Hand-over note, after the visit to a group of rehabilitation clinics.

Their technical team wants about 50 stations a year to train patients' arms after a stroke. Each is a pair of lightweight collaborative arms on a wheeled cart, with a handle on each arm for the patient to hold. The arms guide or follow the hands, and must give way to a push anywhere along them.

- **Work:** 14 kg an arm at the tool flange, held at full stretch. At least 700 mm from shoulder to wrist, and 65 degrees a second at every joint. The elbow must be able to move aside while the hand stays where it is.
- **Hands:** either hand, gripping from any side, with up to 80 N in any direction. The clinic records that force in all directions.
- **Tool face:** ISO 9409-1-50-7-M6, since they own other tools.
- **Mass and size:** an arm up to 35 kg and the station up to 300 kg, without controllers. The cart may take 1,100 x 1,400 mm of floor, its wheels swung any way.
- **Standing:** it must not tip on a 5 degree slope with both arms stretched out and loaded.
- **Supply:** each arm has its own controller, already chosen: 48 V, 16 A steady, 25 A peak.
- **Room:** indoors, in use all day, wiped and splashed; IP54 for the arms. No cable may run outside an arm between base and wrist.
- **Safety:** therapist and patient must each be able to stop both arms without help from software. The patient's hands are busy. No arm may sink when power fails.

This is a premium product: feel and safety come before price, but it can't cost what a one-off does.

We have machining, sheet metal, welding, coating, electronics and assembly in house, and regular suppliers for castings, forgings, extrusions, pressings, mouldings, rubber and printed parts.

**Design reasoning**

**1. What 14 kg and a patient's hand ask of the joints**

I take 420 mm for the upper arm, 400 for the forearm and 126 from wrist to flange.
- Shoulder pitch (A2), arm level: 14 × 9.81 × 0.946 = 130 N m, plus about 85 for the arm itself, so about 215.
- Elbow (A4): about 100 N m.
- Wrist (A6): 80 N at the far bar of the handle, 0.32 m away, is 26 N m, plus about 4 for wrist, flange and tool.
- A braked stop roughly doubles the first two, to an estimated 460 and 225 N m.

**2. An elbow that can move aside**

With six axes, each hand position fixes the elbow to a few places. Seven let it swing round the line from shoulder to wrist. The three shoulder axes meet in one point, and so do the three wrist axes.

**3. Shoulders in front of the cart**

On an upright base the shoulder would stand 157 mm behind the frame's front edge and waste reach over the deck. I lean each base 45 degrees and turn it 45 degrees outward. The shoulders then lie 23 mm ahead of the frame and 830 mm apart. Welded S235 brackets hold this angle.

**4. Feeling a push anywhere**

Motor current is the cheap way to sense torque. But A2's motor gives 2.3 × 160 = 368 N m before losses, and about 30% goes in the gear, which hides a light push. So each joint has a 7075-T6 torque ring behind its gear, with gauges on four spokes. The ring's solid rim carries weight and tilting moment past the spokes. A bought six-axis sensor (500 N, 20 N m) records the hand.

**5. Seven drives on 48 V**

A planetary gear has backlash, which the patient would feel at each reversal. I use strain-wave gears with frameless motors and hollow shafts.

| Axes | Need, N m | Drive, rated / peak | Gear, rated / highest average / repeated peak |
|---|---|---|---|
| A1, A2 | 215 | 250 / 320 | 178 / 281 / 484 |
| A3, A4 | 100 | 140 / 176 | 87 / 140 / 229 |
| A5 | 30 | 88 / 110 | 87 / 140 / 204 |
| A6, A7 | 30 | 32 / 40 | 31 / 51 / 70 |

A2's motor turns the joint at 2,500 / 160 rpm, or 94 degrees a second; I allow 85. The slowest joint, A4, is set to 75. A crossed-roller bearing at each output carries the next link.

Between gear cup and torque ring lies a diamond-coated shim. Eight M6 screws at about 12.7 kN, friction 0.5 and a 20 mm radius hold about 1,000 N m at A2, so nothing slips within the dowels' play.

**6. Hollow links at 100 of each a year**

A cutter can't reach round the inside of a bent link, and die-casting tools don't pay at this number. Links, base and wrist housing are cored sand castings in A356, machined at the joints. Link walls are 4 to 7 mm.

Links 2 and 4 are open under moulded PC-ABS caps, which gives access to screws and boards. Their walls are 7 and 5 mm to make up for the opening. Links 1, 3 and 5 are closed at the roll joint, so eight screws go in from outside at 45 degrees. At A1 they clamp with 72 kN: × 0.15 × 60 mm = 650 N m. Painted bands hide the holes at A3 and A5.

**7. Leads inside, water outside**

The leads pass each joint in a tube with a 15 mm bore, or 10 at A6 and A7. They are loose cores in braid, so a turning joint lays them round each other and twists no jacket. Each joint has its own 64 × 68 mm driver board. Lip seals close the seams and foam gaskets the caps. Past the plugs at the base, only the sensor's lead is outside, from the flange on.

**8. A handle for either hand**

A straight grip suits one wrist position. A closed loop, 198 × 134 mm outside with a 26 mm round grip, can be held by its far bar or, with a smaller hand, either side, and A7 turns these to the hand. It is two like PC-ABS shells, cemented together. A rectangular tang in a PA12 clamp keeps it from turning.

**9. Two people who can stop both arms**

The therapist's button is on the left panel, 860 mm up. The patient has a foot stop on a lead. Each has four opening contacts, one for each of two channels in each arm, and in every channel the two buttons lie in series. Either channel shuts off motors and brake current in hardware. The brakes close without power: at A2, 3.5 × 160 = 560 N m against 215.

**10. Keeping the cart on its wheels**

Both stretched arms tip the cart forward with about 480 N m. A longer wheelbase would put castors at the patient's feet. Instead, two steel shelf plates of 31 kg lie low at the rear: 62 × 9.81 × 0.72 m = 440 N m. Without them the cart would barely stand on level ground. A 10 mm weight plate of 16 kg lies on the rear one, against a patient's pull: 16 × 9.81 × 0.85 m = 130 N m more. One rear plate of 30 mm would do the same, but would be 47 kg to lift in. The frame is slotted 40 mm aluminium profile, which needs no welding jig.

**Making**
- Sand-cast, machined, painted: base, links, wrist housing.
- Turned and drilled or milled: drive parts, media flange, adapter, spacer, handle hub.
- Laser-cut steel: deck, shelf plates, weight plate and bracket plates; the bracket's pin holes are reamed after welding.
- Sawn, drilled, tapped: frame bars.
- Injection-moulded for a smooth surface: caps and handle shells.
- Nylon powder printing: side cover and clamp.
- Bought: motors, gears, bearings, brakes, encoders, seals, sensor, connectors, stops, castors.

**Assembly and service**
1. Build the frame, shelf, deck with brackets, panels and stop box.
2. Build each gear head and motor apart, join them with two screws, then add brake and encoders. Each drive can be tested alone.
3. Screw link 1 to the A1 drive, lower both into the base, and screw the drive on from below. Bolt the base to its bracket.
4. Work outward: drive, torque ring, next link, boards.
5. Thread the leads as each joint is built, since the drives close links 1 and 3 over them. Plug them in, then close caps and covers.
6. Add flange, adapter, sensor and clamp foot. Lay in the loop, and bring the saddle in through it.
7. Set zeros; test earth, brakes and both stops.

For service, A1's board comes out with the connector plate and the others from under the caps, and each torque ring comes off by its own screws.

**Check against the brief**

The model that follows doesn't yet have the three changes called for below (power buffer, stop delay, link rims); each of them holds up its release.
- 14 kg at full stretch: met by the drives, 215 N m against 250. This is above the gear's rated 178, as A4's 100 is above 87, so frequent moves at full load shorten the life of both gears; it must be worked out from the clinics' duty before release. Missed by links 2 and 4 until the rims of their openings are thickened (see the weak spots).
- Reach: met, 820 mm against 700. Joint speed: met, 75 degrees a second or more against 65. A1 and A2 at full power take 23 A, within the peak but above the steady 16, and the other joints come on top, so the controller shares the supply among the joints and slows them before the average passes 16 A or the sum 25.
- Elbow free to move: met, by the seventh joint.
- Giving way to a push anywhere: missed at link 1, to be tested on the rest. Link 1 can only turn about its own axis, so it doesn't yield to a push straight at that axis. It can't drive that way at anyone either, so I ask the clinics whether they accept this.
- Either hand, from any side: met at the far bar, 146 mm clear inside, which A7 turns to the hand. At the sides only 82 mm is clear, and a broad hand needs about 95: I ask the clinics whether the bar is enough; if not, the loop must grow.
- Hand force of 80 N: met for short pulls, about 30 N m at A6 against a peak of 40, and 13 at the sensor against 20. A steady pull isn't shown: the 30 is partly a guess and the gear is rated 31, so wrist and tool must be weighed. The full 14 kg hung on the loop's far bar would need about 48 N m, more than A6's peak; the payload holds with its centre up to about 80 mm beyond the flange.
- Tool face: met, seven M6 threads and a 6 mm pin hole on a 50 mm circle, with a 31.5 mm pilot.
- Mass: not shown for the arm, about 33 kg of 35 before the rims are thickened; to be worked out with them. To be weighed for the station: about 290 kg in all is close to the 300 allowed, and the cart's share is an estimate.
- Floor: met, about 970 × 1,230 mm against 1,100 × 1,400, with brake pedals swung out and the stop box.
- 5 degree slope: to be tested; I estimate about 12. A patient's pull comes on top and belongs in the test: 80 N on each handle, 1.8 m from where the front castors stand, can add 290 N m. At 5 degrees about 345 are left; without the weight plate it would be only about 220.
- IP54 and wiping, with the clinics' own disinfectants on the PC-ABS: to be tested.
- No outside cable from base to wrist: met, all run through the joints' tubes.
- Stops: met in the wiring, to be tested on each station. Holding without power: missed until the brakes have closed, met from then on; the short drop until then is to be measured. A capacitor buffer must keep controller, motors and stop channels fed for that time, while the brakes lose their current at once. Still to be worked out are its size, from the brakes' closing time, and the signal that opens the brakes' switches, since motors and brakes share the 48 V. A pressed stop cuts both together, so the arm drops then as well: a hardware delay must keep the motors on until the brakes have closed.
- Cost: not costed; suppliers' prices for 50 stations a year are still to be asked for.

Weak spots: a braked stop comes close to the gears' repeated peak (460 of 484, 225 of 229), so the supplier must confirm those ratings, and the brakes' supplier their highest torque, which sets this load. The rims of the openings in links 2 and 4 have little fatigue margin by estimate. A crack there could drop the arm on the patient, so they must be thickened by a fatigue calculation and proved by load cycles on cast links, at some cost in mass. Link 4's side ears freeze without chills, so the first casting is to be cut open there.

design.py (build123d, millimetres) builds the pieces and their assembly, and ends with product, the parts list, where each made piece names the folder of its shop programs. Its other words: bodies: what moves as one, the first standing still; joins: how the copies of a body hold; joints: a tree, each at 0 in the pose drawn; couples: gears, screws, belts and cables; cables: drawn only; order: each copy with the way it comes from, and how far; show: about six seconds of the product at work; beside: lies by the product; yearly: how many are made in a year; spec: the ratings, loads, sizes and flows of such a product; drives: what moves each axis; tools: tool points with their payload. Part 1 of 4:

FILE: design.py
"""Rehabilitation station: two seven-axis torque-sensing arms with loop handles, on a wheeled cart."""

import math
from collections import defaultdict
from dataclasses import dataclass, replace
from functools import cache

from build123d import *


# ---------------------------------------------------------------- cart
CART_W, CART_D, CART_TOP = 800, 1064, 925
TOP_T = 10  # steel
PANEL_T, PANEL_H = 5, 670
BAR, BAR_CORE, BAR_EDGE = 40, 8.5, 1.5  # 40 x 40 profile with 8 mm slots
BAR_SLOT = [(4.1, 20), (4.1, 15.7), (10, 15.7), (10, 12.5), (5.3, 7.8)]
BAR_FLOOR = BAR_SLOT[-1][1]
CASTOR_H, WHEEL_D, WHEEL_W, CASTOR_TRAIL, AXLE_D = 100, 75, 24, 26, 10
CASTOR_TURNS = (-20, -50, -105, -80)
RAIL_Z = CART_TOP - TOP_T - BAR / 2
LEG_X, LEG_Y, LEG_L = (CART_W - BAR) / 2, (CART_D - BAR) / 2, RAIL_Z - BAR / 2 - CASTOR_H
LONG_RAIL_X, MID_RAIL_Y = LEG_X - BAR, -408
LOW_CROSS_Z, LOW_LONG_Z = 275, 315
# Two steel plates weigh the rear down against both arms at full reach and load
SHELF_L, SHELF_W, SHELF_T, SHELF_YS, SHELF_SCREWS = CART_W - 4, 250, 20, (112, 364), 160
WEIGHT_T = 10  # a third plate lies on the rear one, against a patient's pull
TOP_SCREWS_X = [(x, y) for y, half in ((-LEG_Y, 180), (MID_RAIL_Y, 78), (LEG_Y, 180)) for x in (-half, half)]
TOP_SCREWS_Y = [(x, y) for x in (-LONG_RAIL_X, LONG_RAIL_X) for y in (-460, -100, 270)]

# ---------------------------------------------------------------- stops
STOP_Y, STOP_Z, STOP_BOX, STOP_STUB, STOP_STUB_L, STOP_WAY = -440, 860, (72, 72, 56), 20, 14, 15  # the therapist's, on the left panel
STOP_NUT, STOP_MUSHROOM, STOP_STEM = (26, 6), 40, 22
FOOT_STOP_Y, FOOT_STOP, FOOT_MUSHROOM, FOOT_STOP_INLET = -1000, (120, 120, 50), 90, 16  # the patient's, on the floor under the handles
STOP_LEAD_D, FOOT_LEAD_D, STOP_PLACES = 4.5, 6, {1: (3, -2.8), -1: (-3, -2.8), 0: (0, 3.5)}  # where the leads of each side and of the foot stop lie in the stub
STOP_GLAND, STOP_GLAND_U, STOP_GLAND_WAY = 12, -70, 16  # each arm's stop lead goes down between the cheeks of its bracket

# ---------------------------------------------------------------- brackets
BASE_X, BASE_Y, BASE_RISE = 235, -375, 117  # middle of the base face, and its height over the foot plate
SPLAY, LEAN = 45, 45
BRACKET_W, BRACKET_T, CHEEK_T = 240, 15, 10
FOOT_FRONT, FOOT_BACK = 113, 182
FOOT_SCREWS = [(u, v) for u in (30, -150) for v in (-70, 70)]
SLOPE_UP, SLOPE_DOWN, SLOPE_CORNER = 145, 160, 40
CHEEK_APEX, CHEEK_HEEL, CHEEK_TOE = -26, -105, 3

# ---------------------------------------------------------------- arm
LENGTHS = (157.5, 202.5, 204.5, 215.5, 184.5, 215.5, 81)  # base face to A1, A1 to A2, ... A6 to A7
PITCH_SENSE = (0, 1, 0, -1, 0, 1, 0)  # 0: a roll axis
RANGES = (170, 120, 170, 120, 170, 120, 175)
SPEEDS = (85, 85, 100, 75, 130, 135, 135)
POSES = {"right": (-50.2, 32.1, -22.1, -61.1, 22.3, 96, 143.5), "left": (45.4, 30.3, 27.6, -62.1, -27.5, 99.4, 34)}
WRIST_SEAM = 61
SEAM_GAP = 0.6
WALLS, CAP_WALL = {1: 5, 2: 7, 3: 4, 4: 5, 5: 4, 6: 4}, 2.5  # links 2 and 4 are open under their caps, and thicker for it
FIT, RIM_FIT, BOND = 0.05, 0.12, 0.04  # on the diameter: play of a pilot, of a motor or torque ring in its link, and of a glued seat
BEARING_GRIP, PIN_GRIP = 0.01, 0.02  # interference of a bearing's inner ring (k5) and of a locating pin's shank (p6)
GEAR_FIT = 0.02  # play of the pilots that centre gear, bearings, brake and encoder
LEAD_IN, DRAFT = 0.5, 1.5
SEAL_W, SEAL_DEPTH, SEAL_SQUEEZE, SEAL_FOOT, SEAL_LIP = 2.5, 3, 0.2, 1.4, 0.7

# A link's skin is a fan of ovals from its roll seam (z = 0) round to its pitch seam. Each row steers one oval:
# y and z of its point on the inside of the bend, y and z on the outside, half width, fullness in per cent.
# The first and last rows lie past the seams, as machining stock.
SKINS = {
    1: [(-85, -9, 85, -9, 85, 0), (-85, -3, 85, -3, 85, 0), (-85, 18, 85, 18, 85, 0), (-65, 49, 89, 55, 79, 0), (-25, 73, 94, 101, 69, 1),
        (14, 96, 106, 163, 68, 3), (18, 111, 118, 226, 78, 8), (14, 117.5, 92, 280, 83, 6), (5, 117.5, 32, 287.5, 85, 0), (-4, 117.5, -4, 287.5, 85, 0)],
    2: [(-69, -4, 69, -4, 69, 0), (-69, 24, 69, 24, 69, 0), (-60, 58, 79, 53, 65, 0), (-21, 84, 105, 95, 59, 1), (15, 100, 129, 159, 60, 4),
        (20, 113, 135, 230, 70, 7), (16, 119, 98, 280, 79, 4), (6, 119.5, 37, 289.5, 85, 0), (-4, 119.5, -4, 289.5, 85, 0)],
    3: [(-69, -4, 69, -4, 69, 0), (-69, 16, 69, 16, 69, 0), (-69, 42, 69, 42, 69, 0), (-64, 78, 68, 75, 68, 0), (-29, 102, 86, 117, 59, 5),
        (8, 127, 111, 178, 57, 9), (14, 142, 114, 239, 60, 8), (12, 147, 81, 282, 63, 4), (5, 147.5, 27, 283.5, 68, 0), (-4, 147.5, -4, 283.5, 68, 0)],
    4: [(-69, -4, 69, -4, 69, 0), (-69, 24, 69, 24, 69, 0), (-59, 54, 77, 52, 65, 0), (-18, 77, 96, 91, 56, 3), (12, 95, 114, 147, 54, 6),
        (17, 110, 116, 207, 59, 8), (13, 116, 79, 245, 62, 4), (5, 116.5, 29, 252.5, 68, 0), (-4, 116.5, -4, 252.5, 68, 0)],
    5: [(-69, -4, 69, -4, 69, 0), (-69, 16, 69, 16, 69, 0), (-69, 42, 69, 42, 69, 0), (-58, 78, 72, 71, 65, 0), (4, 92, 86, 98, 45, 5),
        (60, 113, 98, 142, 36, 11), (69, 146, 100, 199, 45, 23), (67, 159, 96, 256, 52, 21), (63, 163.5, 78, 267.5, 52, 0), (57, 163.5, 57, 267.5, 52, 0)],
    6: [(52, -4, -52, -4, 52, 0), (52, 5, -52, 13, 52, 0), (53, 14, -65, 53, 54, 0), (53, 21, -77, 114, 62, 7), (53, 26, -58, 176, 63, 14),
        (53, 28, 4, 167, 62, 6), (55, 29, 41, 144, 55, 3), (59, 29, 56, 133, 52, 0), (65, 29, 65, 133, 52, 0)]}
SECTIONS, SECTION_POINTS = 25, 12


@dataclass(frozen=True)
class Cap:
    """The plane between a link and its cap."""
    height: float  # y where it crosses the pitch axis
    slope: float
    screws: tuple  # across and along on the plane, and the way that the groove over the screw opens


CAPS = {2: Cap(57, -13, ((0, 79, 90), (-69, -22, 185), (69, -22, -5), (0, -133, 270))),
        4: Cap(50, -15, ((0, 62, 90), (-54, -27, 190), (54, -27, -10), (0, -119, 270))),
        6: Cap(-4, 218, ((0, 75, 90), (-54, -38, 210), (54, -38, -30)))}
CAP_GROOVE, CAP_THREAD, EAR_W, EAR_H = 8.5, 7, 12, 12
HATCH_D, HATCH_SCREW_CIRCLE, HATCH_NOTCH = 86, 52, 20  # opening in the forearm's outer side
GASKET_T, GASKET_GAP, GASKET_HOLE = 1.5, 1, 5.6  # foam under a cap, free and squeezed
CAP_LIMITER = (4.8, CAP_WALL + GASKET_GAP, 6.5, 0.5)  # steel sleeves under the screws of caps and covers: outside, length, flange and its thickness
COVER_SEAT, COVER_BOSS, COVER_WELL = CAP_LIMITER[1], 11, 7
BUNG_L, BUNG_TOPS = 5, (11.5, 15, 15)  # grey bungs hide its screws; their height over the seats
BAND_D, BAND_T, BAND_W, BAND_SPLIT, BAND_TURN, BAND_SCREW_Z, BAND_SCREW_ANGLE = 138, 2.5, 27, 0.4, -22.5, 7, 6
SKIRT_D, SKIRT_H = 160, 5  # link 1 reaches into the base

BASE_FLARE = [(121, 0), (118, 24), (106, 72), (92, 126), (85, LENGTHS[0])]
BASE_WALL, BASE_SOLE, BASE_SOLE_D, BASE_UNDERCUT_D = 5, 8, 184, 146
BASE_BOLT_CIRCLE, BASE_SEAT, SCOOP_D = 216, 15, 23
BASE_PIN_CIRCLE, BASE_PIN, BASE_PIN_L, PIN_SCOOP_D, PIN_SCOOP_Z = 226, 6, 20, 10, 26
DIAMOND_LAND, DIAMOND_W, DIAMOND_SHANK = 1.8, 4.4, 8  # the second pin is relieved toward the first
LINK_MARKS = {1: (173, 5), 2: (160, 10), 5: (-98, 34)}  # a link's zero mark: its angle, and its distance from the seam
BASE_MARKS, BASE_MARK_D, BASE_MARK_Z, BASE_MARK_DEPTH = 8, 4, 150, 3
BOX_BACK, BOX_W, BOX_H, BOX_WALL, BOX_STOCK = 136, 104, 140, 8, 5.5  # connector box; its drafted back is milled square
WINDOW_W, WINDOW_H, WINDOW_Z, WINDOW_CORNER = 72, 100, 70, 8.5
PLATE_W, PLATE_H, PLATE_T, PLATE_SCREWS = 92, 122, 6, (82, 110)
PLATE_BOARD, PLATE_SOCKETS = 14, {"Base socket": (-24, -35, 20), "Data socket": (24, -35, 16), "Stop socket": (1, -35, 8)}  # x, y and thread; none takes another's plug

BOARD_L, BOARD_W, BOARD_T, BOARD_CORNER, BOARD_CIRCLE = 64, 68, 1.6, 12, 50
BOARD_ANGLES = (35, 145, 215, 325)
# Sockets on the board's edges: x, y, height of the lead, and the way they face
BOARD_PLUGS = {"bus in": (-15.6, 32, 4.2, 90), "motor": (0, 32, 4.2, 90), "bus out": (15.6, 32, 4.2, 90), "link in": (-15.6, 32, -2, 90), "wrist": (0, 32, -1.5, 90),
               "link out": (15.6, 32, -2, 90), "brake": (-34, 6.5, 3.5, 180), "gauge": (-34, -4, 3.5, 180), "encoder": (34, 0, 3.5, 0), "tool": (34, -13.5, 3.5, 0)}
STANDOFFS = (16, 40)

# Each link has an earth screw on bare metal, with a ring lug for the core that comes in and one for the core that goes on
LUGS, LUG_T, LUG_BARREL = {4: (8, 4.5, 45), 3: (6, 3.2, 0)}, 0.8, 6  # by screw: outside of the ring, the barrel, and its tilt
EARTH_SCREWS, EARTH_SPOT, EARTH_POCKET = {4: 8, 3: 6}, 20, 9  # length by size; spot face on a cast web; pocket in the flange
BASE_EARTH, SHIELD_EARTH, FLANGE_EARTH = (118, 157.5), 180, (52, 157.5, 31)  # circle, angle and height
WEB_EARTHS = {2: (72, 270), 4: (72, 270), 6: (50, 210)}  # behind the torque ring of these axes
LUG_TURNS = {0: (90, 270), 1: (270, 90), 2: (180, 90), 3: (270, 90), 4: (180, 90), 5: (225, 150), 6: (300, 60), 7: (180,)}  # from straight outward

# ---------------------------------------------------------------- flange and tool
# The tool face is ISO 9409-1-50-7-M6.
FLANGE_D, FLANGE_H, FLANGE_FACE_D, FLANGE_PILOT, FLANGE_PILOT_DEPTH, FLANGE_CIRCLE, FLANGE_PIN = 104, 45, 63, 31.5, 6, 50, 6
FLANGE_DOME = [(52, 12), (48, 28), (41, 39)]
FLANGE_RECESS_D, FLANGE_RECESS_H, FLANGE_ROOM_D, FLANGE_ROOM_H, FLANGE_ROOM_EDGE, FLANGE_WAY = 64, 30, 38, 36.5, 4, 22
FLANGE_RING_W, FLANGE_RING_T = 6, 1.5  # steel ring at the A7 seam
FLUTE_W, FLUTE_TURN, FLUTE_FOOT_CIRCLE, FLUTE_Z = 6.5, 22.5, 93, 20  # eight flutes in the dome; a screw to the torque ring stands in each
FLANGE_MARK = (3, 90, 11)  # its zero mark's size, angle and height
SOCKET_Z, SOCKET_SEAT, SOCKET_D, SOCKET_THREAD = 30, 43, 8, 8  # the sockets stand between the flutes, on flat seats sunk into the dome
SOCKET_ANGLES, SOCKET_SPOT = (45, 135, 225, 315), 12  # four M8 sockets; the tool's plug is on the first
RECESS_ANGLES, RECESS_W, RECESS_CORNER = (90, 270), 14, 3.5  # two sockets lie under the dome's surface, in square recesses
SOCKET_COLLAR, SOCKET_L, COUPLING_Z, COUPLING_D, CAP_TOP, NUT_TOP = 4, 11, 5, 9.5, 13, 14  # heights over a socket's seat; IEC 61076-2-104
RECESSED_RIM, RECESSED_MOUTH, DUST_BUNG = (11, 2), (6, 5), (8, 1.5)  # diameter and height
PLUG_D, PLUG_TAIL_D, PLUG_L, ELBOW_Z, ELBOW_L = 10, 8.5, 44, 22, 30
TOOL_LEAD_D, MARKER_D, MARKER_L = 4.5, 9, 24
TOOL_PLUGS = {"right": ("Angled plug", 105), "left": ("Straight plug", 0)}  # and its turn on the socket
TOOL_D, ADAPTER_H, ADAPTER_FLAT, SPACER_D, SPACER_H, SENSOR_H, SENSOR_CIRCLE, SENSOR_PILOT = 76, 23, 36.5, 72, 7, 27, 63, 40
ADAPTER_SPARE_Z, ADAPTER_SCREWS, ADAPTER_PORTS = 7.5, (90, 270), (145, 215)  # spare threads in its side: two closed by flush screws, two open
GLAND_D, GLAND_L, GLAND_ANGLE, GLAND_Z = 8, 7, -45, 22  # where the lead enters the force sensor
HUB_D, HUB_H, HUB_GROOVES, HUB_GROOVE, HUB_PILOT, HUB_WAY = 60, 16, (3, 7, 11), (2, 1.5), 20, 12
BLOCK_L, BLOCK_W, BLOCK_H, BLOCK_Z, BLOCK_EDGE = 25, 27, 19, 16.5, 5  # connector block: along the tool, across it, out from the adapter; its middle over the flange
BLOCK_SCREWS, BLOCK_SEAT, BLOCK_SOCKET = 16, 3, (12, 11, 10, 2)  # its M12 socket: diameter, length, height over the adapter, and offset toward the tool
LOOP_W, LOOP_H, LOOP_CORNER, GRIP_D = 172, 108, 48, 26  # centre line of the loop, and its round section
FOOT_D, FOOT_H, FOOT_SLEEVE, SADDLE_D, SADDLE_T, SADDLE_SLEEVE = 66, 14, 31, 60, 6, 36  # the clamp block: a foot and a saddle, each with half a sleeve round the loop
CLAMP_L, CLAMP_EDGE, CLAMP_SLIT, CLAMP_SCREWS, CLAMP_PLAY = 68, 2, 0.6, 46, 0.3
HANDLE_SCREWS, CLAMP_INSERT, CLAMP_WASHER = (28, 36), (6, 9), (5.3, 10, 1)  # the foot's screws along and across the loop; M5 insert and washer
LIMITER = LIMITER_D, LIMITER_L, LIMITER_FLANGE, LIMITER_T = 8, 6, 12, 1  # steel sleeves under the foot's screws
TANG_L, TANG_W, TANG_H = CLAMP_L + 2 * CLAMP_PLAY, 20, 16  # in the clamp the loop is rectangular, so that it can't turn
GRIP_WALL, GRIP_RIB, GRIP_RIB_GAP, GRIP_DRAFT, TANG_RIBS = 3, 1.6, 0.5, 1, (-22, 0, 22)
GRIP_PIN, GRIP_PIN_L, GRIP_PIN_PLAY, GRIP_BOSS, GRIP_PIN_X = 3, 4, 0.15, 6.4, 25  # pins on one side of a half meet sockets on the other

# ---------------------------------------------------------------- screws
PITCH = {2.5: 0.45, 3: 0.5, 4: 0.7, 5: 0.8, 6: 1, 10: 1.5}
CLEARANCE = {2.5: 2.9, 3: 3.4, 4: 4.5, 5: 5.5, 6: 6.6, 10: 11}
HEAD = {2.5: 4.5, 3: 5.5, 4: 7, 5: 8.5, 6: 10, 10: 16}
HEX_KEY = {2.5: 2, 3: 2.5, 4: 3, 5: 4, 6: 5, 10: 8}
SUNK_HEAD = 2.24
BEARINGS = {"6805": (25, 28.8, 37, 7), "6803": (17, 19.9, 26, 5), "6703": (17, 19, 23, 4), "6701": (12, 14, 18, 4)}  # bore, inner ring, outside, width
CIRCLIPS = {24: (22.9, 1.2, 3), 16: (15.2, 1, 2.2)}  # DIN 471: groove, thickness, width of the ring
CIRCLIP_GRIP = 0.2  # it is drawn this much closer than its groove


# ---------------------------------------------------------------- drives
@dataclass(frozen=True)
class Drive:
    """One size of joint drive. z runs from the link's ledge toward the output.

    The gear's rigid ring is held and its cup turns the torque ring's hub. The ring's rim stands on the output bearing
    and carries the next link, so that weight and tilting moment go round the spokes and only torque goes through them."""
    size: int  # of the strain-wave gear
    screw: float
    gear_d: float
    gear_circle: float
    gear_screws: int
    gear_screw_l: int
    unit_screw_l: int
    flange_t: float
    collar_t: float
    spline_t: float
    spline_d: float
    teeth_w: float
    cup_d: float
    boss_d: float
    boss_t: float
    boss_circle: float
    boss_screw: float
    boss_screw_l: int
    boss_pin: tuple  # diameter, length and circle of the dowels between cup and hub
    boss_pin_hole: float  # in the hub, reamed under size: the fit alone keeps them in
    generator_l: float
    race_d: float
    race_w: float
    race_step: float  # of the inner ring over the outer
    output_circle: float
    output_screw_l: int
    rim_z: float
    rim_t: float
    hub_d: float
    window_corner: float
    spoke_w: float
    spoke_eye: float
    land_d: float  # the next link bears on the rim outside this
    ring_d: float
    rim_screw_l: int
    ledge_t: float
    web_t: float
    web_way: float
    mouth_d: float
    body_d: float
    body_l: float
    stator_d: float
    stator_bore: float
    stator_z: float  # its front end
    bearing: str
    front_bearing_z: float
    nose_d: float
    seal: tuple
    rotor_seat: float
    shaft_bore: float
    tube_d: float
    tube_bore: float
    tube_bearing: str
    shield_t: float
    shield_screw: float
    shield_screw_l: int
    lead_hole: float
    brake_d: float
    brake_l: float
    encoder_d: float
    brake_screw_l: int
    earth_screw: float

    housing_d = property(lambda s: s.gear_d + 2 * s.collar_t)
    race_z = property(lambda s: s.flange_t + s.spline_t)
    race_top = property(lambda s: s.race_z + s.race_w)
    teeth_top = property(lambda s: TEETH_Z + s.teeth_w)
    race_pilot = property(lambda s: s.race_d + 3)
    output_z = property(lambda s: s.race_top + s.race_step)
    output_pilot = property(lambda s: s.race_d - 1)
    boss_z = property(lambda s: s.rim_z - s.boss_t)
    hub_z = property(lambda s: s.rim_z + SHIM_T)
    top = property(lambda s: s.rim_z + s.rim_t)
    gauge_z = property(lambda s: s.rim_z + s.rim_t / 2)
    cup_bore = property(lambda s: s.cup_d - 2 * CUP_WALL)
    window_d = property(lambda s: s.cup_d + 3)  # also the bore of the output bearing
    journal = property(lambda s: BEARINGS[s.bearing][0])
    bearing_d = property(lambda s: BEARINGS[s.bearing][2])
    bearing_w = property(lambda s: BEARINGS[s.bearing][3])
    tube_seat = property(lambda s: BEARINGS[s.tube_bearing][0])
    boss_pilot = property(lambda s: s.tube_seat + 3)
    bush_d = property(lambda s: s.tube_bore + 3)
    stub_d = property(lambda s: s.journal - 1)
    flat = property(lambda s: s.stub_d / 2 - 0.6)
    generator_z = property(lambda s: s.flange_t + 0.5)
    clip_z = property(lambda s: s.generator_z + s.generator_l)
    seal_z = property(lambda s: s.front_bearing_z + s.bearing_w + 0.5)
    rotor_front = property(lambda s: s.front_bearing_z - 4)
    back = property(lambda s: -s.body_l - s.shield_t)
    shield_back = property(lambda s: s.back - BRAKE_PILOT)
    stator_back = property(lambda s: SPIGOT + 1 - s.body_l)
    rear_bearing_z = property(lambda s: s.back + SHIELD_LIP + WASHER_GAP)
    brake_z = property(lambda s: s.back - s.brake_l)
    output_ring_z = property(lambda s: s.brake_z - 2 * RING_W - 0.5)
    tube_bearing_z = property(lambda s: s.output_ring_z - BEARINGS[s.tube_bearing][3])
    encoder_z = property(lambda s: s.brake_z - ENCODER_L)
    tail_z = property(lambda s: s.tube_bearing_z - 0.5 - BUSH_L)
    shield_circle = property(lambda s: (s.body_d + s.stator_d) / 2)
    brake_circle = property(lambda s: s.brake_d - 6)
    encoder_circle = property(lambda s: s.encoder_d - 6)
    encoder_bore = property(lambda s: s.encoder_circle - 6)
    spoke_root = property(lambda s: math.sqrt((s.hub_d / 2 + s.window_corner) ** 2 - (s.spoke_w / 2 + s.window_corner) ** 2))
    gauge_r = property(lambda s: round(s.spoke_root + GAUGE[0] / 2 + 0.1, 1))  # the gauges lie next to the hub, where a spoke bends most
    eye_circle = property(lambda s: (s.hub_d + s.window_d) / 2 + 1)
    gauge_lead = property(lambda s: (s.spoke_w / 2 + 2, s.window_d / 2 - 4))
    lead_r = property(lambda s: (s.brake_d + s.lead_hole) / 2 + 0.8)
    spare_angle = property(lambda s: 90 / s.gear_screws)  # clear of all gear screws


LARGE = Drive(size=32, screw=5, gear_d=142, gear_circle=132, gear_screws=8, gear_screw_l=45, unit_screw_l=30, flange_t=14, collar_t=2, spline_t=5, spline_d=100, teeth_w=14,
              cup_d=82, boss_d=52, boss_t=10, boss_circle=40, boss_screw=6, boss_screw_l=16, boss_pin=(5, 16, 43), boss_pin_hole=4.98, generator_l=8,
              race_d=114, race_w=16, race_step=2, output_circle=100, output_screw_l=25,
              rim_z=46.5, rim_t=12, hub_d=55, window_corner=3, spoke_w=9, spoke_eye=3, land_d=116, ring_d=144, rim_screw_l=20,
              ledge_t=9, web_t=8, web_way=36, mouth_d=150, body_d=100, body_l=32, stator_d=85, stator_bore=53, stator_z=1, bearing="6805", front_bearing_z=1, nose_d=43, seal=(32, 4),
              rotor_seat=28, shaft_bore=19, tube_d=18, tube_bore=15, tube_bearing="6703", shield_t=5, shield_screw=3, shield_screw_l=12, lead_hole=5,
              brake_d=72, brake_l=12, encoder_d=46, brake_screw_l=12, earth_screw=4)
MEDIUM = replace(LARGE, size=25, screw=4, gear_d=110, gear_circle=102, gear_screw_l=40, unit_screw_l=25, spline_t=3, spline_d=79, teeth_w=10,
                 cup_d=64, boss_d=41, boss_t=8, boss_circle=31, boss_screw=5, boss_screw_l=12, boss_pin=(4, 12, 34), boss_pin_hole=3.98, generator_l=7, race_d=88, race_w=13, output_circle=78, output_screw_l=20,
                 rim_z=38.5, rim_t=8.5, hub_d=43, spoke_w=8, land_d=92, ring_d=116, rim_screw_l=16,
                 web_t=7, mouth_d=120, body_d=82, body_l=24, stator_d=69, stator_bore=42.5, brake_d=56, brake_l=10)
SMALL = Drive(size=17, screw=3, gear_d=80, gear_circle=73, gear_screws=6, gear_screw_l=30, unit_screw_l=20, flange_t=12.5, collar_t=1.5, spline_t=2.5, spline_d=55, teeth_w=6.5,
              cup_d=44, boss_d=28, boss_t=6.5, boss_circle=21, boss_screw=3, boss_screw_l=10, boss_pin=(2.5, 8, 23), boss_pin_hole=2.49, generator_l=5,
              race_d=63, race_w=10, race_step=1.5, output_circle=55, output_screw_l=12,
              rim_z=31, rim_t=5, hub_d=30, window_corner=2, spoke_w=5, spoke_eye=1.5, land_d=66, ring_d=84, rim_screw_l=10,
              ledge_t=7, web_t=5, web_way=30, mouth_d=88, body_d=60, body_l=19, stator_d=50, stator_bore=30.5, stator_z=1.5, bearing="6803", front_bearing_z=3, nose_d=30, seal=(23, 3),
              rotor_seat=19.5, shaft_bore=13, tube_d=12.4, tube_bore=10, tube_bearing="6701", shield_t=3, shield_screw=2.5, shield_screw_l=10, lead_hole=3.5,
              brake_d=40, brake_l=9, encoder_d=36, brake_screw_l=10, earth_screw=3)
SPIGOT, GAUGE, SPOT, BRAKE_GRIP = 1.5, (2, 0.3, 3), 1.5, 6
TEETH_Z, TROUGH_Z, RACE_SPIGOT = 4.5, 3.5, 1  # the cup's mouth, the floor under it, and the rigid ring's spigot in the output bearing
CUP_WALL, DIAPHRAGM_GAP, BOSS_SPIGOT, CUP_SEAL_W = 0.8, 0.7, 1.5, 3
SHIELD_LIP, BRAKE_PILOT, ENCODER_PILOT, ENCODER_L, ENCODER_SEAT, RING_W, READ_GAP = 1.5, 2, 1, 7, 2.5, 2.5, 0.3
THERMISTOR_SOCKET = (2, 4, 2.4)  # in the encoder head's side: deep, wide, high
WASHER_GAP, WASHER_FREE, WASHER_T, WASHER_W, WASHER_WAVES, GREASE_SEAL = 2, 3.2, 0.4, 2.4, 3, 1.2
BUSH_L, BUSH_HEAD, SLEEVE_WALL = 2, 1.5, 0.4  # liners of the holes that leads pass
GAUGE_WAY = 10  # the gauges' plug passes the web behind a pitch joint
CLOCK_PIN, CLOCK_PIN_L, CLOCK_PIN_OUT, CLOCK_PIN_ANGLE = 3, 8, 3, 191.25  # one dowel clocks each drive in its link, and one the next link on its torque ring
RIM_ANGLES, RADIAL_ANGLES = [45 * k for k in range(8)], [22.5 + 45 * k for k in range(8)]
BOSS_ANGLES = [90 * k + side * 19 for k in range(4) for side in (-1, 1)]  # a pair of screws at each spoke
BOSS_PIN_ANGLES = (45, 135, 225)  # the fourth place stays empty, so that the ring fits the cup one way only
BOSS_PIN_GRIP, BOSS_PIN_PLAY = 0.01, 0.03  # the dowels' m6, and the cup's E7
SHIM_T, SHIM_PLAY = 0.2, 0.3  # the gear's friction shim, between cup and hub; its play round spigot and dowels


@dataclass(frozen=True)
class Slant:
    """Links 1, 3 and 5 are closed, so their screws come from outside: at 45 degrees through the torque ring's rim, into a web behind it.

    Eight of them clamp the faces with 72 kN (M6) or 51 kN (M5); friction alone then holds 650 or 380 N m."""
    screw: float
    length: int
    inset: float  # of a head's middle, from the rim's lower edge: both in and up
    web_t: float
    way: float


SLANTS = {LARGE: Slant(screw=6, length=25, inset=3.8, web_t=10, way=87), MEDIUM: Slant(screw=5, length=20, inset=3.3, web_t=9, way=70)}
SLANT_AXES, SLANT_ACCESS = (1, 3, 5), 9.5  # at A3 and A5 they go in through the neck, under the band

DRIVES = dict(enumerate((LARGE, LARGE, MEDIUM, MEDIUM, MEDIUM, SMALL, SMALL), 1))
RATIOS = {1: 160, 2: 160, 3: 160, 4: 160, 5: 100, 6: 120, 7: 120}  # the cup turns against the rotor; size 17 is sold up to 120
TORQUES = {1: (250, 320), 2: (250, 320), 3: (140, 176), 4: (140, 176), 5: (88, 110), 6: (32, 40), 7: (32, 40)}  # rated and peak, N m, after 30% lost in the gear
# What each gear is sold for, N m: rated, highest average, repeated peak, momentary. Holding 14 kg level takes 217 at A2 and 101 at A4; a braked stop 460 and 225.
GEAR_RATINGS = {(32, 160): (178, 281, 484, 892), (25, 160): (87, 140, 229, 408), (25, 100): (87, 140, 204, 369), (17, 120): (31, 51, 70, 112)}
SEAMS = {1: 59.5, 2: 25, 3: 20, 4: 25, 5: 20, 6: 23, 7: 12}  # from each drive's ledge to the seam of its joint
MOUTHS = {axis: s.mouth_d for axis, s in DRIVES.items()} | {1: SKIRT_D + 1}
TO_MINUS_Y, TO_PLUS_Y, TO_MINUS_Z = Rot(90, 0, 0), Rot(-90, 0, 0), Rot(180, 0, 0)

# Where each drive lies in the piece that holds its motor, and in the piece that its torque ring turns; 0 is the base, 7 the flange.
MOTOR_SEATS = {1: (0, Pos(0, 0, LENGTHS[0] - SEAMS[1])), 2: (1, Pos(0, SEAMS[2], LENGTHS[1]) * TO_MINUS_Y), 3: (2, Pos(0, 0, SEAMS[3]) * TO_MINUS_Z),
               4: (3, Pos(0, SEAMS[4], LENGTHS[3]) * TO_MINUS_Y), 5: (4, Pos(0, 0, SEAMS[5]) * TO_MINUS_Z),
               6: (6, Pos(0, WRIST_SEAM - SEAMS[6], LENGTHS[6]) * TO_PLUS_Y), 7: (6, Pos(0, 0, SEAMS[7]) * TO_MINUS_Z)}
RING_SEATS = {1: (1, Pos(0, 0, -SEAMS[1])), 2: (2, Pos(0, -SEAMS[2], LENGTHS[2]) * TO_PLUS_Y), 3: (3, Pos(0, 0, -SEAMS[3])),
              4: (4, Pos(0, -SEAMS[4], LENGTHS[4]) * TO_PLUS_Y), 5: (5, Pos(0, 0, -SEAMS[5])),
              6: (5, Pos(0, WRIST_SEAM - SEAMS[6], LENGTHS[5]) * TO_PLUS_Y), 7: (7, Pos(0, 0, -SEAMS[7]) * Rot(0, 0, FLUTE_TURN))}
FLOOR = (Align.CENTER, Align.CENTER, Align.MIN)


# ================================================================ features
def around(circle, angles, z=0):
    """Places on a bolt circle."""
    return [Rot(0, 0, a) * Pos(circle / 2, 0, z) for a in angles]


def even(count, start=0):
    return [start + 360 * k / count for k in range(count)]


def radial(r, angles, z):
    """Places on a cylinder, z pointing outward."""
    return [Rot(0, 0, a) * Pos(r, 0, z) * Rot(0, 90, 0) for a in angles]


def turned(profile):
    """A solid of revolution about z from (radius, z) points."""
    with BuildPart() as part:
        with BuildSketch(Plane.XZ):
            Polygon(*profile, align=None)
        revolve(axis=Axis.Z)
    return part.part


def ring(outside, bore, z0, z1):
    return turned([(bore / 2, z0), (outside / 2, z0), (outside / 2, z1), (bore / 2, z1)])


@dataclass
class Holes:
    """A pattern of like holes. Each enters at its place and runs along -z; `over` clears what stands in front of it."""
    places: list
    d: float
    depth: float
    kind: str = "drill"  # drill, ream or tap
    blind: bool = False
    head: tuple = None  # counterbore: diameter, depth
    sink: float = 0  # diameter of a 90 degree countersink
    over: float = 0
    pitch: float = 0  # of a fine thread

    def core(self):
        return round(self.d - (self.pitch or PITCH[self.d]), 2) if self.kind == "tap" else self.d

    def drilled(self):
        return self.depth + (3 * (self.pitch or PITCH[self.d]) if self.kind == "tap" and self.blind else 0)

    def tool(self):
        r = self.d / 2
        mouth = self.head[0] / 2 if self.head else self.sink / 2 + self.over if self.sink else r
        profile = [(0, self.over), (mouth, self.over)]
        if self.head:
            profile += [(mouth, -self.head[1]), (r, -self.head[1])]
        elif self.sink:
            profile.append((r, r - self.sink / 2))
        profile.append((r, -self.depth))
        if self.drilled() > self.depth:
            profile += [(self.core() / 2, -self.depth), (self.core() / 2, -self.drilled())]
        return turned(profile + [(0, -self.drilled())])

    def at(self, seat):
        return replace(self, places=[seat * p for p in self.places])


def drills(patterns):
    """The solids that these holes take away."""
    return [tool.moved(p) for holes in patterns for tool in [holes.tool()] for p in holes.places]


def sunk(places, screw, depth, over=0):
    return Holes(places, CLEARANCE[screw], depth, sink=SUNK_HEAD * screw, over=over)


# ================================================================ cart
def bar_outline():
    half = BAR / 2
    side = [(half - BAR_EDGE, half), *BAR_SLOT, *[(-x, y) for x, y in BAR_SLOT[::-1]], (BAR_EDGE - half, half)]
    return [(x * c - y * s, x * s + y * c) for c, s in ((1, 0), (0, 1), (-1, 0), (0, -1)) for x, y in side]


def bar_holes(length, tapped, cross):
    """A bar lies along z from 0. cross: (z, angle) of each bolt, its head on the side that the angle points to."""
    ends = [Holes([p], 10, 22, "tap") for p in (Pos(0, 0, length), TO_MINUS_Z) if tapped]
    return ends + [Holes(radial(BAR / 2, [angle], z), CLEARANCE[10], BAR, head=(17, BAR / 2 - BAR_FLOOR)) for z, angle in cross]


# Length, whether the ends are tapped, and the cross bolts of each bar
BARS = {"Leg": (LEG_L, True, [(LOW_CROSS_Z - CASTOR_H, 0), (LOW_LONG_Z - CASTOR_H, 90)]),
        "Leg mirrored": (LEG_L, True, [(LOW_CROSS_Z - CASTOR_H, 0), (LOW_LONG_Z - CASTOR_H, -90)]),
        "End rail": (CART_W, False, [(CART_W / 2 + side * x, angle) for side in (-1, 1) for x, angle in ((LEG_X, 0), (LONG_RAIL_X, 90))]),
        "Top rail": (CART_D - 2 * BAR, True, [(MID_RAIL_Y + CART_D / 2 - BAR, 0)]),
        "Side rail": (CART_D - 2 * BAR, True, []),
        "Cross rail": (CART_W - 2 * BAR, True, []),
        "Middle rail": (2 * LONG_RAIL_X - BAR, True, [])}


def make_bar(name):
    holes = drills(bar_holes(*BARS[name]))
    with BuildPart() as bar:
        with BuildSketch():
            Polygon(*bar_outline(), align=None)
            Circle(BAR_CORE / 2, mode=Mode.SUBTRACT)
        extrude(amount=BARS[name][0])
        add(holes, mode=Mode.SUBTRACT)
    return bar.part


def bracket_place(side):
    """On the cart's top, under the middle of the base face; x points the way the arm leans."""
    return Pos(side * BASE_X, BASE_Y, CART_TOP) * Rot(0, 0, -90 + side * SPLAY)


def top_plate_holes():
    feet = [(bracket_place(side) * Pos(u, v)).position for side in (1, -1) for u, v in FOOT_SCREWS]
    ways = [(bracket_place(side) * Pos(STOP_GLAND_U, 0)).position for side in (1, -1)]
    return [sunk([Pos(x, y, TOP_T) for x, y in TOP_SCREWS_X + TOP_SCREWS_Y], 6, TOP_T), Holes([Pos(p.X, p.Y, TOP_T) for p in feet], CLEARANCE[10], TOP_T),
            Holes([Pos(p.X, p.Y, TOP_T) for p in ways], STOP_GLAND_WAY, TOP_T)]


def make_top_plate():
    holes = drills(top_plate_holes())
    with BuildPart() as plate:
        Box(CART_W, CART_D, TOP_T, align=FLOOR)
        add(holes, mode=Mode.SUBTRACT)
    return plate.part


def shelf_holes(thick=SHELF_T):
    return [sunk([Pos(i * LEG_X, j * SHELF_SCREWS / 2, thick) for i in (-1, 1) for j in (-1, 1)], 6, thick)]


def make_shelf_plate(thick=SHELF_T):
    holes = drills(shelf_holes(thick))
    with BuildPart() as plate:
        with BuildSketch():
            RectangleRounded(SHELF_L, SHELF_W, 5)
        extrude(amount=thick)
        add(holes, mode=Mode.SUBTRACT)
    return plate.part


PANEL_WIDTHS = {"Front panel": CART_W + 2 * PANEL_T, "Side panel": CART_D, "Stop panel": CART_D}
STOP_ON_PANEL = Pos(-STOP_Y, STOP_Z - CART_TOP + PANEL_H / 2, PANEL_T)


def panel_holes(name):
    return [Holes([STOP_ON_PANEL], STOP_STUB + 0.5, PANEL_T)] * (name == "Stop panel")


def make_panel(name):
    holes = drills(panel_holes(name))
    with BuildPart() as panel:
        Box(PANEL_WIDTHS[name], PANEL_H, PANEL_T, align=FLOOR)
        if holes:
            add(holes, mode=Mode.SUBTRACT)
    return panel.part


def make_stop_box(foot):
    """The leads of the one on the panel come in through its threaded stub, that of the one on the floor through its side; each has a cord grip inside."""
    size = FOOT_STOP if foot else STOP_BOX
    with BuildPart() as box:
        with BuildSketch():
            RectangleRounded(size[0], size[1], 8)
        extrude(amount=size[2])
        fillet(box.faces().sort_by(Axis.Z)[-1].edges(), 3)
        with Locations((0, 0, size[2])):
            Hole(STOP_STEM / 2 + 0.1, 15)
        if foot:
            with Locations(Pos(0, size[1] / 2, FOOT_STOP_INLET) * TO_PLUS_Y):
                Cone(8, 6, 20, align=FLOOR)
        else:
            add(ring(STOP_STUB, STOP_WAY, -STOP_STUB_L, 0))
    return box.part


def make_stop_button(d):
    """A mushroom head on its stem; the lid of its box is z = 0."""
    with BuildPart() as button:
        with BuildSketch(Plane.XZ):
            with BuildLine():
                Polyline((0, 26), (0, -10), (STOP_STEM / 2, -10), (STOP_STEM / 2, 12), (d / 2, 12), (d / 2, 20))
                TangentArc((0, 26), (d / 2, 20), tangent=(1, 0))
            make_face()
        revolve(axis=Axis.Z)
    return button.part


def make_stop_nut():
    with BuildPart() as nut:
        with BuildSketch():
            RegularPolygon(STOP_NUT[0] / 2, 6, major_radius=False)
            Circle(STOP_STUB / 2, mode=Mode.SUBTRACT)
        extrude(amount=STOP_NUT[1])
    return nut.part


def make_cable_gland():
    """M12 x 1.5, drawn closed on its lead."""
    r, lead = STOP_GLAND / 2, STOP_LEAD_D / 2
    with BuildPart() as gland:
        with BuildSketch():
            RegularPolygon(7.5, 6, major_radius=False)
            Circle(r - 1, mode=Mode.SUBTRACT)
        extrude(amount=3.5)
        add(turned([(lead, -8), (r, -8), (r, 5.5), (8.4, 5.5), (8.4, 17), (r, 22), (lead, 22)]))
    return gland.part


def bracket_foot_holes():
    return [Holes([Pos(u, v, BRACKET_T) for u, v in FOOT_SCREWS], 10, BRACKET_T, "tap"), Holes([Pos(STOP_GLAND_U, 0, BRACKET_T)], STOP_GLAND, BRACKET_T, "tap", pitch=1.5)]


def make_bracket_foot():
    holes = drills(bracket_foot_holes())
    with BuildPart() as foot:
        with Locations(((FOOT_FRONT - FOOT_BACK) / 2, 0)):
            Box(FOOT_FRONT + FOOT_BACK, BRACKET_W, BRACKET_T, align=FLOOR)
        add(holes, mode=Mode.SUBTRACT)
    return foot.part


BASE_BOLTS, BASE_PINS = even(4, 45), even(2, 90)
SLOPE_PLACE = Pos(0, 0, BRACKET_T + BASE_RISE) * Rot(0, LEAN, 0)
SLOPE_SOLE = SLOPE_PLACE.inverse() * Pos(0, 0, BRACKET_T)  # the top of the foot, seen from the slope plate


def bracket_slope_holes():
    pins = [Holes([p], d, BASE_PIN_L / 2, "ream", blind=True) for p, d in zip(around(BASE_PIN_CIRCLE, BASE_PINS), (BASE_PIN, DIAMOND_SHANK))]
    return [Holes(around(BASE_BOLT_CIRCLE, BASE_BOLTS), 10, BRACKET_T, "tap"), *pins]


def make_bracket_slope():
    """The base face is z = 0; the lower edge is bevelled to stand on the foot."""
    holes = drills(bracket_slope_holes())
    with BuildPart() as slope:
        with BuildSketch() as outline:
            with Locations(((SLOPE_DOWN - SLOPE_UP) / 2, 0)):
                Rectangle(SLOPE_UP + SLOPE_DOWN, BRACKET_W)
            fillet(outline.vertices().group_by(Axis.X)[0], SLOPE_CORNER)
        extrude(amount=-BRACKET_T)
        split(bisect_by=Plane(SLOPE_SOLE))
        add(holes, mode=Mode.SUBTRACT)
    return slope.part


def cheek_outline():
    lean = math.radians(LEAN)
    under = BASE_RISE - BRACKET_T / math.cos(lean)
    toe = (under - CHEEK_TOE) / math.tan(lean)
    return [(CHEEK_HEEL, 0), (toe, 0), (toe, CHEEK_TOE), (CHEEK_APEX, under - CHEEK_APEX * math.tan(lean))]


def make_bracket_cheek():
    with BuildPart() as cheek:
        with BuildSketch():
            Polygon(*cheek_outline(), align=None)
        extrude(amount=CHEEK_T)
    return cheek.part


def make_slot_nut():
    lip = BAR / 2 - BAR_SLOT[1][1]
    with BuildPart() as nut:
        with BuildSketch(Plane.YZ):
            Polygon((-3.9, -0.8), (-3.9, -lip), (-7, -lip), (-7, -7.5), (-4, -10.5), (4, -10.5), (7, -7.5), (7, -lip), (3.9, -lip), (3.9, -0.8), align=None)
        extrude(amount=11, both=True)
        Cylinder(3, 30, mode=Mode.SUBTRACT)
    return nut.part


def make_castor_stem():
    with BuildPart() as stem:
        add(turned([(0, -14), (14, -14), (14, -11), (8, -11), (8, -5), (24, -5), (24, -2), (22, 0), (5, 0), (5, 18), (0, 18)]))
    return stem.part


def make_castor_fork():
    """Swivel head, fork, axle and brake pedal; the leg's end is z = 0."""
    axle, gap = WHEEL_D / 2 - CASTOR_H, WHEEL_W / 2 + 0.2
    with BuildPart() as fork:
        with BuildSketch(Plane.XZ):
            Polygon((-18, -10), (20, -10), (-CASTOR_TRAIL + 11, axle - 10), (-CASTOR_TRAIL - 11, axle - 10), (-CASTOR_TRAIL - 18, -18), align=None)
        extrude(amount=gap + 4, both=True)
        with Locations((0, 0, -18 - CASTOR_H)):
            Box(120, 2 * gap, CASTOR_H, align=FLOOR, mode=Mode.SUBTRACT)
        add(ring(52, 0, -18, -5.1))
        with BuildSketch(Plane.XZ):
            Polygon((-22, -14), (-68, -12), (-102, 4), (-101, 7), (-67, -9), (-22, -11), align=None)
        extrude(amount=18, both=True)
        add([ring(28.2, 0, -14.1, -10.9), ring(16.1, 0, -12, -4)], mode=Mode.SUBTRACT)
        with Locations(Pos(-CASTOR_TRAIL, 0, axle) * TO_PLUS_Y):
            Cylinder(AXLE_D / 2 - 0.05, 2 * gap + 14)
    return fork.part


def make_castor_wheel():
    with BuildPart() as wheel:
        Cylinder(WHEEL_D / 2, WHEEL_W)
        fillet(wheel.edges().filter_by(GeomType.CIRCLE), 4)
        Cylinder(AXLE_D / 2, WHEEL_W, mode=Mode.SUBTRACT)
    return wheel.part


# ================================================================ links
def steer(rows, t):
    """The row at t (0 to 1) of the smooth curve that the rows steer: a cubic B-spline."""
    spans = len(rows) - 3
    knots = [0] * 3 + [k / spans for k in range(spans + 1)] + [1] * 3
    span = min(int(t * spans), spans - 1)
    near = [list(row) for row in rows[span:span + 4]]
    for level in (1, 2, 3):
        for j in range(3, level - 1, -1):
            f = (t - knots[span + j]) / (knots[span + j + 4 - level] - knots[span + j])
            near[j] = [a + f * (b - a) for a, b in zip(near[j - 1], near[j])]
    return near[3]


def skin_point(link, t, angle, wall=0):
    """A point on the oval at t, or `wall` under it; angle 0 is the outside of the bend."""
    y0, z0, y1, z1, half, full = steer(SKINS[link], t)
    c, s = math.cos(angle), math.sin(angle)
    f = (1 + c * (1 + full / 100 * s * s)) / 2
    point = Vector(half * s * (1 + full / 100 * c * c), y0 + f * (y1 - y0), z0 + f * (z1 - z0))
    if not wall:
        return point
    along = skin_point(link, min(t + 1e-4, 1), angle) - skin_point(link, max(t - 1e-4, 0), angle)
    normal = (along * 1e4).cross(skin_point(link, t, angle + 0.01) - skin_point(link, t, angle - 0.01)).normalized()
    inward = math.copysign(wall, normal.dot(Vector(0, (y0 + y1) / 2, (z0 + z1) / 2) - point))
    if t in (0, 1):
        normal = Vector(normal.X, normal.Y * (t == 0), normal.Z * (t == 1))
    return point + normal * inward

@cache
def skin(link, wall=0):
    """A link's outer body; with a wall, the room inside it."""
    right, left, steps = [], [], list(range(SECTION_POINTS + 1))
    for k in range(SECTIONS):
        points = [skin_point(link, k / (SECTIONS - 1), math.pi * j / SECTION_POINTS, wall) for j in steps]
        ways = [Vector((8 * points[1].X - points[2].X) / 6, 0, 0), Vector((points[-3].X - 8 * points[-2].X) / 6, 0, 0)]
        right.append(Edge.make_spline(points, ways, parameters=steps, scale=False))
        left.append(right[-1].mirror(Plane.YZ))
    sides = [Shell.make_loft([Wire([edge]) for edge in half]).face() for half in (right, left)]
    return Solid(Shell([*sides, *[Face(Wire([right[k], left[k]])) for k in (0, -1)]]))


def motor_seat_bore(axis):
    """Seam face, seal rebate, mouth, ledge and the motor's pilot bore, as the profile that is cut away."""
    s, face, mouth = DRIVES[axis], SEAMS[axis] - SEAM_GAP / 2, MOUTHS[axis] / 2
    pilot = s.body_d / 2
    return [(pilot, -s.ledge_t - 0.5), (pilot, -LEAD_IN), (pilot + LEAD_IN, 0), (mouth, 0), (mouth, face - SEAL_DEPTH), (mouth + SEAL_W, face - SEAL_DEPTH), (mouth + SEAL_W, face)]


def ring_seat_bore(axis):
    """Seam face, the bore that centres the torque ring, its shoulder and the relief over the spokes."""
    s, bore = DRIVES[axis], DRIVES[axis].ring_d / 2
    face = SEAMS[axis] + (-SKIRT_H if axis == 1 else SEAM_GAP / 2)
    relief = s.land_d / 2 + 0.5
    return [(relief, s.top + 1), (relief, s.top), (bore, s.top), (bore, face + LEAD_IN), (bore + LEAD_IN, face)]


def seam_r(axis):
    return {1: SKINS[1][0][4], 2: SKINS[1][-1][4], 3: SKINS[3][0][4], 4: SKINS[3][-1][4], 5: SKINS[5][0][4]}.get(axis, SKINS[6][0][4])


def neck_d(axis):
    return SKIRT_D if axis == 1 else BAND_D - 2 * BAND_T


def neck_top(axis):
    return SEAMS[axis] + (SEAM_GAP / 2 if axis == 1 else BAND_W + 0.2)


def ring_seat_way(axis):
    """The cast hole behind the torque ring."""
    return SLANTS[DRIVES[axis]].way if axis in SLANT_AXES else DRIVES[axis].web_way


def ring_seat_back(axis):
    s = DRIVES[axis]
    return s.top + (SLANTS[s].web_t if axis in SLANT_AXES else s.web_t + SPOT)


def slant_seats(s, along=0):
    """Where the slanting screws' heads bear on the torque ring, or so far along their shanks; z points out of the heads."""
    inset = SLANTS[s].inset
    return [p * Rot(0, 135, 0) * Pos(0, 0, -along) for p in around(s.ring_d - 2 * inset, RADIAL_ANGLES, s.rim_z + inset)]


def slant_grip(s):
    """A slanting screw's length in the ring."""
    return (s.rim_t - SLANTS[s].inset) * math.sqrt(2)


def gear_angles(s):
    return even(s.gear_screws, 180 / s.gear_screws)


def band_angles():
    return [a + side * BAND_SCREW_ANGLE for a in even(2, BAND_TURN) for side in (-1, 1)]


def housing_pin(s, z=0):
    return around(s.gear_circle, [90 + s.spare_angle], z)


def ring_pin(s):
    return around(s.gear_circle, [CLOCK_PIN_ANGLE], s.top)


def clock_hole(places):
    """Takes the free end of a clocking dowel."""
    return Holes(places, CLOCK_PIN + 0.1, CLOCK_PIN_OUT + 0.5, blind=True)


def clock_seat(places, blind=True):
    return Holes(places, CLOCK_PIN, CLOCK_PIN_L - CLOCK_PIN_OUT, "ream", blind=blind)


def motor_seat_holes(axis):
    s = DRIVES[axis]
    depth = s.gear_screw_l - s.race_top + 1 if axis == 7 else s.ledge_t + 0.5
    return [Holes(around(s.gear_circle, gear_angles(s)), s.screw, depth, "tap", blind=axis == 7), clock_hole(housing_pin(s))]


def ring_pin_hole(axis):
    return clock_hole([p * TO_MINUS_Z for p in ring_pin(DRIVES[axis])])


def web_earth(axis):
    s, (circle, angle) = DRIVES[axis], WEB_EARTHS[axis]
    hole = Holes(around(circle, [angle], s.top + s.web_t), s.earth_screw, s.web_t, "tap")
    return hole if axis == 6 else replace(hole, head=(EARTH_SPOT, 0), over=5)


def ring_seat_holes(axis):
    s, web = DRIVES[axis], DRIVES[axis].top + DRIVES[axis].web_t
    way = Holes([Pos(s.gauge_lead[0], s.gauge_lead[1] + 2, web)], GAUGE_WAY, s.web_t, over=SPOT + 1)
    if axis == 6:
        return [Holes(around(s.gear_circle, RIM_ANGLES, web), CLEARANCE[s.screw], s.web_t + 0.5), Holes(around(HATCH_SCREW_CIRCLE, even(3, 270), web), 3, s.web_t, "tap"), way, web_earth(axis)]
    if PITCH_SENSE[axis - 1]:
        return [Holes(around(s.gear_circle, RIM_ANGLES, web), CLEARANCE[s.screw], s.web_t + 0.5, head=(HEAD[s.screw] + 1, 0), over=45),
                Holes(around(BOARD_CIRCLE, BOARD_ANGLES, web), 3, s.web_t, "tap", head=(8, 0), over=5), way, web_earth(axis)]
    slant, wall = SLANTS[s], (neck_d(axis) - s.ring_d) / 2 + 0.5
    threads = Holes(slant_seats(s, slant_grip(s) - slant.screw / 2), slant.screw, slant.web_t * math.sqrt(2) + slant.screw, "tap")
    if axis == 1:
        return [threads]
    reach = (wall + slant.inset) * math.sqrt(2) + SLANT_ACCESS / 2
    return [Holes(slant_seats(s, -reach), SLANT_ACCESS, reach), threads, Holes(radial(neck_d(axis) / 2, band_angles(), SEAMS[axis] + BAND_SCREW_Z), 2.5, wall, "tap")]


def seats(link, table):
    return [(axis, seat) for axis, (piece, seat) in table.items() if piece == link]


def cap_place(link):
    """On the cap's plane, over the pitch axis: z points into the cap, -y toward the nose."""
    cap = CAPS[link]
    return Pos(0, cap.height, LENGTHS[link]) * Rot(-cap.slope, 0, 0) * Location(Plane((0, 0, 0), (-1, 0, 0), (0, 1, 0)))


def cap_room(link):
    """All that lies on the cap's side of that plane."""
    return Solid.make_box(200, 320, 130, Plane(cap_place(link) * Pos(-100, -200)))


def cap_screws(link):
    """On the cap's plane; x points out to the rim."""
    return [Pos(x, y) * Rot(0, 0, way) for x, y, way in CAPS[link].screws]


def link_marks(link):
    return [Holes(radial(seam_r(axis), [angle], SEAMS[axis] + z), BASE_MARK_D, BASE_MARK_DEPTH, blind=True, over=1).at(RING_SEATS[axis][1])
            for axis, (angle, z) in LINK_MARKS.items() if RING_SEATS[axis][0] == link]


def link_holes(link):
    holes = link_marks(link) + [h.at(seat) for axis, seat in seats(link, MOTOR_SEATS) for h in motor_seat_holes(axis)]
    holes += [h.at(seat) for axis, seat in seats(link, RING_SEATS) for h in (*ring_seat_holes(axis), ring_pin_hole(axis))]
    return holes + ([Holes(cap_screws(link), 3, CAP_THREAD, "tap", blind=True, over=1).at(cap_place(link))] if link in CAPS else [])


def cap_ear():
    """Runs from a cap screw out to the wall."""
    with BuildPart() as ear:
        with BuildSketch(Plane.XY.offset(-EAR_H)):
            SlotCenterPoint((10, 0), (0, 0), EAR_W)
        extrude(amount=EAR_H + 4)
    return ear.part


def link_collars(link):
    """Metal inside the wall: a collar with a ledge or web at each drive, and ears for the cap's screws."""
    collars = []
    for axis, seat in seats(link, MOTOR_SEATS):
        collars.append(ring(2 * seam_r(axis) + 24 * (axis != 2 and axis != 4), 0, -DRIVES[axis].ledge_t, SEAMS[axis] + 6).moved(seat))
    for axis, seat in seats(link, RING_SEATS):
        collars.append(ring(2 * seam_r(axis), 0, SEAMS[axis] - SKIRT_H - 6 if axis == 1 else SEAMS[axis] - 6, ring_seat_back(axis)).moved(seat))
    return collars + ([cap_ear().moved(cap_place(link) * p) for p in cap_screws(link)] if link in CAPS else [])


@cache
def link_room(link):
    room = skin(link, WALLS[link])
    for collar in link_collars(link):
        room = room - collar
    return max(room.solids(), key=lambda solid: solid.volume)


def link_bores(link):
    """What is bored and faced at the drives."""
    bores = []
    for axis, seat in seats(link, MOTOR_SEATS):
        profile, out = motor_seat_bore(axis), seam_r(axis) + 2
        bores.append(turned([(0, profile[0][1]), *profile, (out, profile[-1][1]), (out, SEAMS[axis] + 6), (0, SEAMS[axis] + 6)]).moved(seat))
    for axis, seat in seats(link, RING_SEATS):
        profile, out, way, back = ring_seat_bore(axis), seam_r(axis) + 2, ring_seat_way(axis) / 2, ring_seat_back(axis) + 0.5
        face = profile[-1][1]
        inner = [(way, back), (way, profile[0][1]), *profile] if PITCH_SENSE[axis - 1] else [(way, back), (way, profile[1][1]), *profile[2:]]
        neck = [] if PITCH_SENSE[axis - 1] else [(neck_d(axis) / 2, face), (neck_d(axis) / 2, neck_top(axis)), (out, neck_top(axis))]
        bores.append(turned([(0, back), *inner, *(neck or [(out, face)]), (out, face - 6), (0, face - 6)]).moved(seat))
    if link == 5:
        bores.append(ring(HATCH_D, 0, SMALL.top + SMALL.web_t, SMALL.top + 40).moved(RING_SEATS[6][1]))
    return bores


def make_link(link):
    """Links 1 to 5 and the wrist housing (6): a hollow casting, bored for a drive or a torque ring at each end."""
    outer, room, bores, holes = skin(link), link_room(link), link_bores(link), drills(link_holes(link))
    opening = [cap_room(link)] if link in CAPS else []
    with BuildPart() as casting:
        add(outer)
        for cut in (*bores, *opening, room, holes):
            add(cut, mode=Mode.SUBTRACT, clean=False)
    return casting.part


def cap_foot(link):
    """The cap's rim stands on its gasket."""
    return cap_place(link) * Pos(0, 0, GASKET_GAP)


def cap_dome(link, wall=0):
    """A cap's outer body on z = 0, with a groove over each screw; with a wall, the hollow under it."""
    with BuildPart() as groove:
        with BuildSketch(Plane.XY.offset(-1 if wall else CAP_WALL)):
            SlotCenterPoint((10, 0), (0, 0), CAP_GROOVE + 2 * wall)
        extrude(amount=70, taper=-DRAFT)
    dome = skin(link, wall).moved(cap_foot(link).inverse()) & cap_room(link).moved(cap_place(link).inverse())
    return dome.cut(*[groove.part.moved(p) for p in cap_screws(link)])


def cap_holes(link):
    return Holes([p * Pos(0, 0, CAP_WALL) for p in cap_screws(link)], CAP_LIMITER[0] + 0.1, CAP_WALL)


def make_cap(link):
    outer, hollow, holes = cap_dome(link), cap_dome(link, CAP_WALL), drills([cap_holes(link)])
    with BuildPart() as cap:
        add(outer)
        add(hollow, mode=Mode.SUBTRACT, clean=False)
        add(holes, mode=Mode.SUBTRACT, clean=False)
    return cap.part


def gasket_face(link):
    """The underside of the cap's rim."""
    return (cap_dome(link) - cap_dome(link, CAP_WALL)).faces().filter_by(Plane.XY).sort_by(SortBy.AREA)[-1]


def gasket_holes(link):
    return Holes([p * Pos(0, 0, GASKET_T) for p in cap_screws(link)], GASKET_HOLE, GASKET_T)


def make_gasket(link):
    """Drawn as thick as it is cut; the cap squeezes it by a third."""
    rim, holes = gasket_face(link), drills([gasket_holes(link)])
    with BuildPart() as gasket:
        extrude(rim, amount=GASKET_T, dir=(0, 0, 1))
        add(holes, mode=Mode.SUBTRACT)
    return gasket.part


def side_cover_screws():
    return [RING_SEATS[6][1] * p for p in around(HATCH_SCREW_CIRCLE, even(3, 270), SMALL.top + SMALL.web_t + COVER_SEAT)]


def make_side_cover():
    """Closes the forearm's outer side, flush with it, and stands on the web behind the A6 torque ring"""
    # Its seam, like the connector plate's, is closed with sealant
    seat, floor = RING_SEATS[6][1], SMALL.top + SMALL.web_t
    outer, plug = skin(5), ring(HATCH_D - 0.8, 0, floor, floor + 40).moved(seat)
    inside = ring(HATCH_D - 5, 0, floor - 1, floor + 40) + Pos(0, HATCH_D / 2, floor - 1) * Box(HATCH_NOTCH, 20, 40, align=FLOOR)
    hollow = (skin(5, CAP_WALL) & inside.moved(seat)).cut(*[ring(COVER_BOSS, 0, -10, 40).moved(p) for p in side_cover_screws()])
    holes = drills([Holes(side_cover_screws(), CAP_LIMITER[0] + 0.1, COVER_SEAT + 1, head=(COVER_WELL, 0), over=30)])
    with BuildPart() as cover:
        add(outer)
        add(plug, mode=Mode.INTERSECT, clean=False)
        add(hollow, mode=Mode.SUBTRACT, clean=False)
        add(holes, mode=Mode.SUBTRACT, clean=False)
    return cover.part


def make_bung():
    """Drawn as moulded, 3% over its well."""
    r = COVER_WELL / 2 + 0.1
    return turned([(0, 0), (r, 0), (r, 0.8 - BUNG_L), (r - 0.5, -BUNG_L), (0, -BUNG_L)])


def band_holes():
    return [sunk(radial(BAND_D / 2 - 0.1, (BAND_SCREW_ANGLE, 180 - BAND_SCREW_ANGLE), BAND_SCREW_Z), 2.5, BAND_T + 0.5, 0.1)]
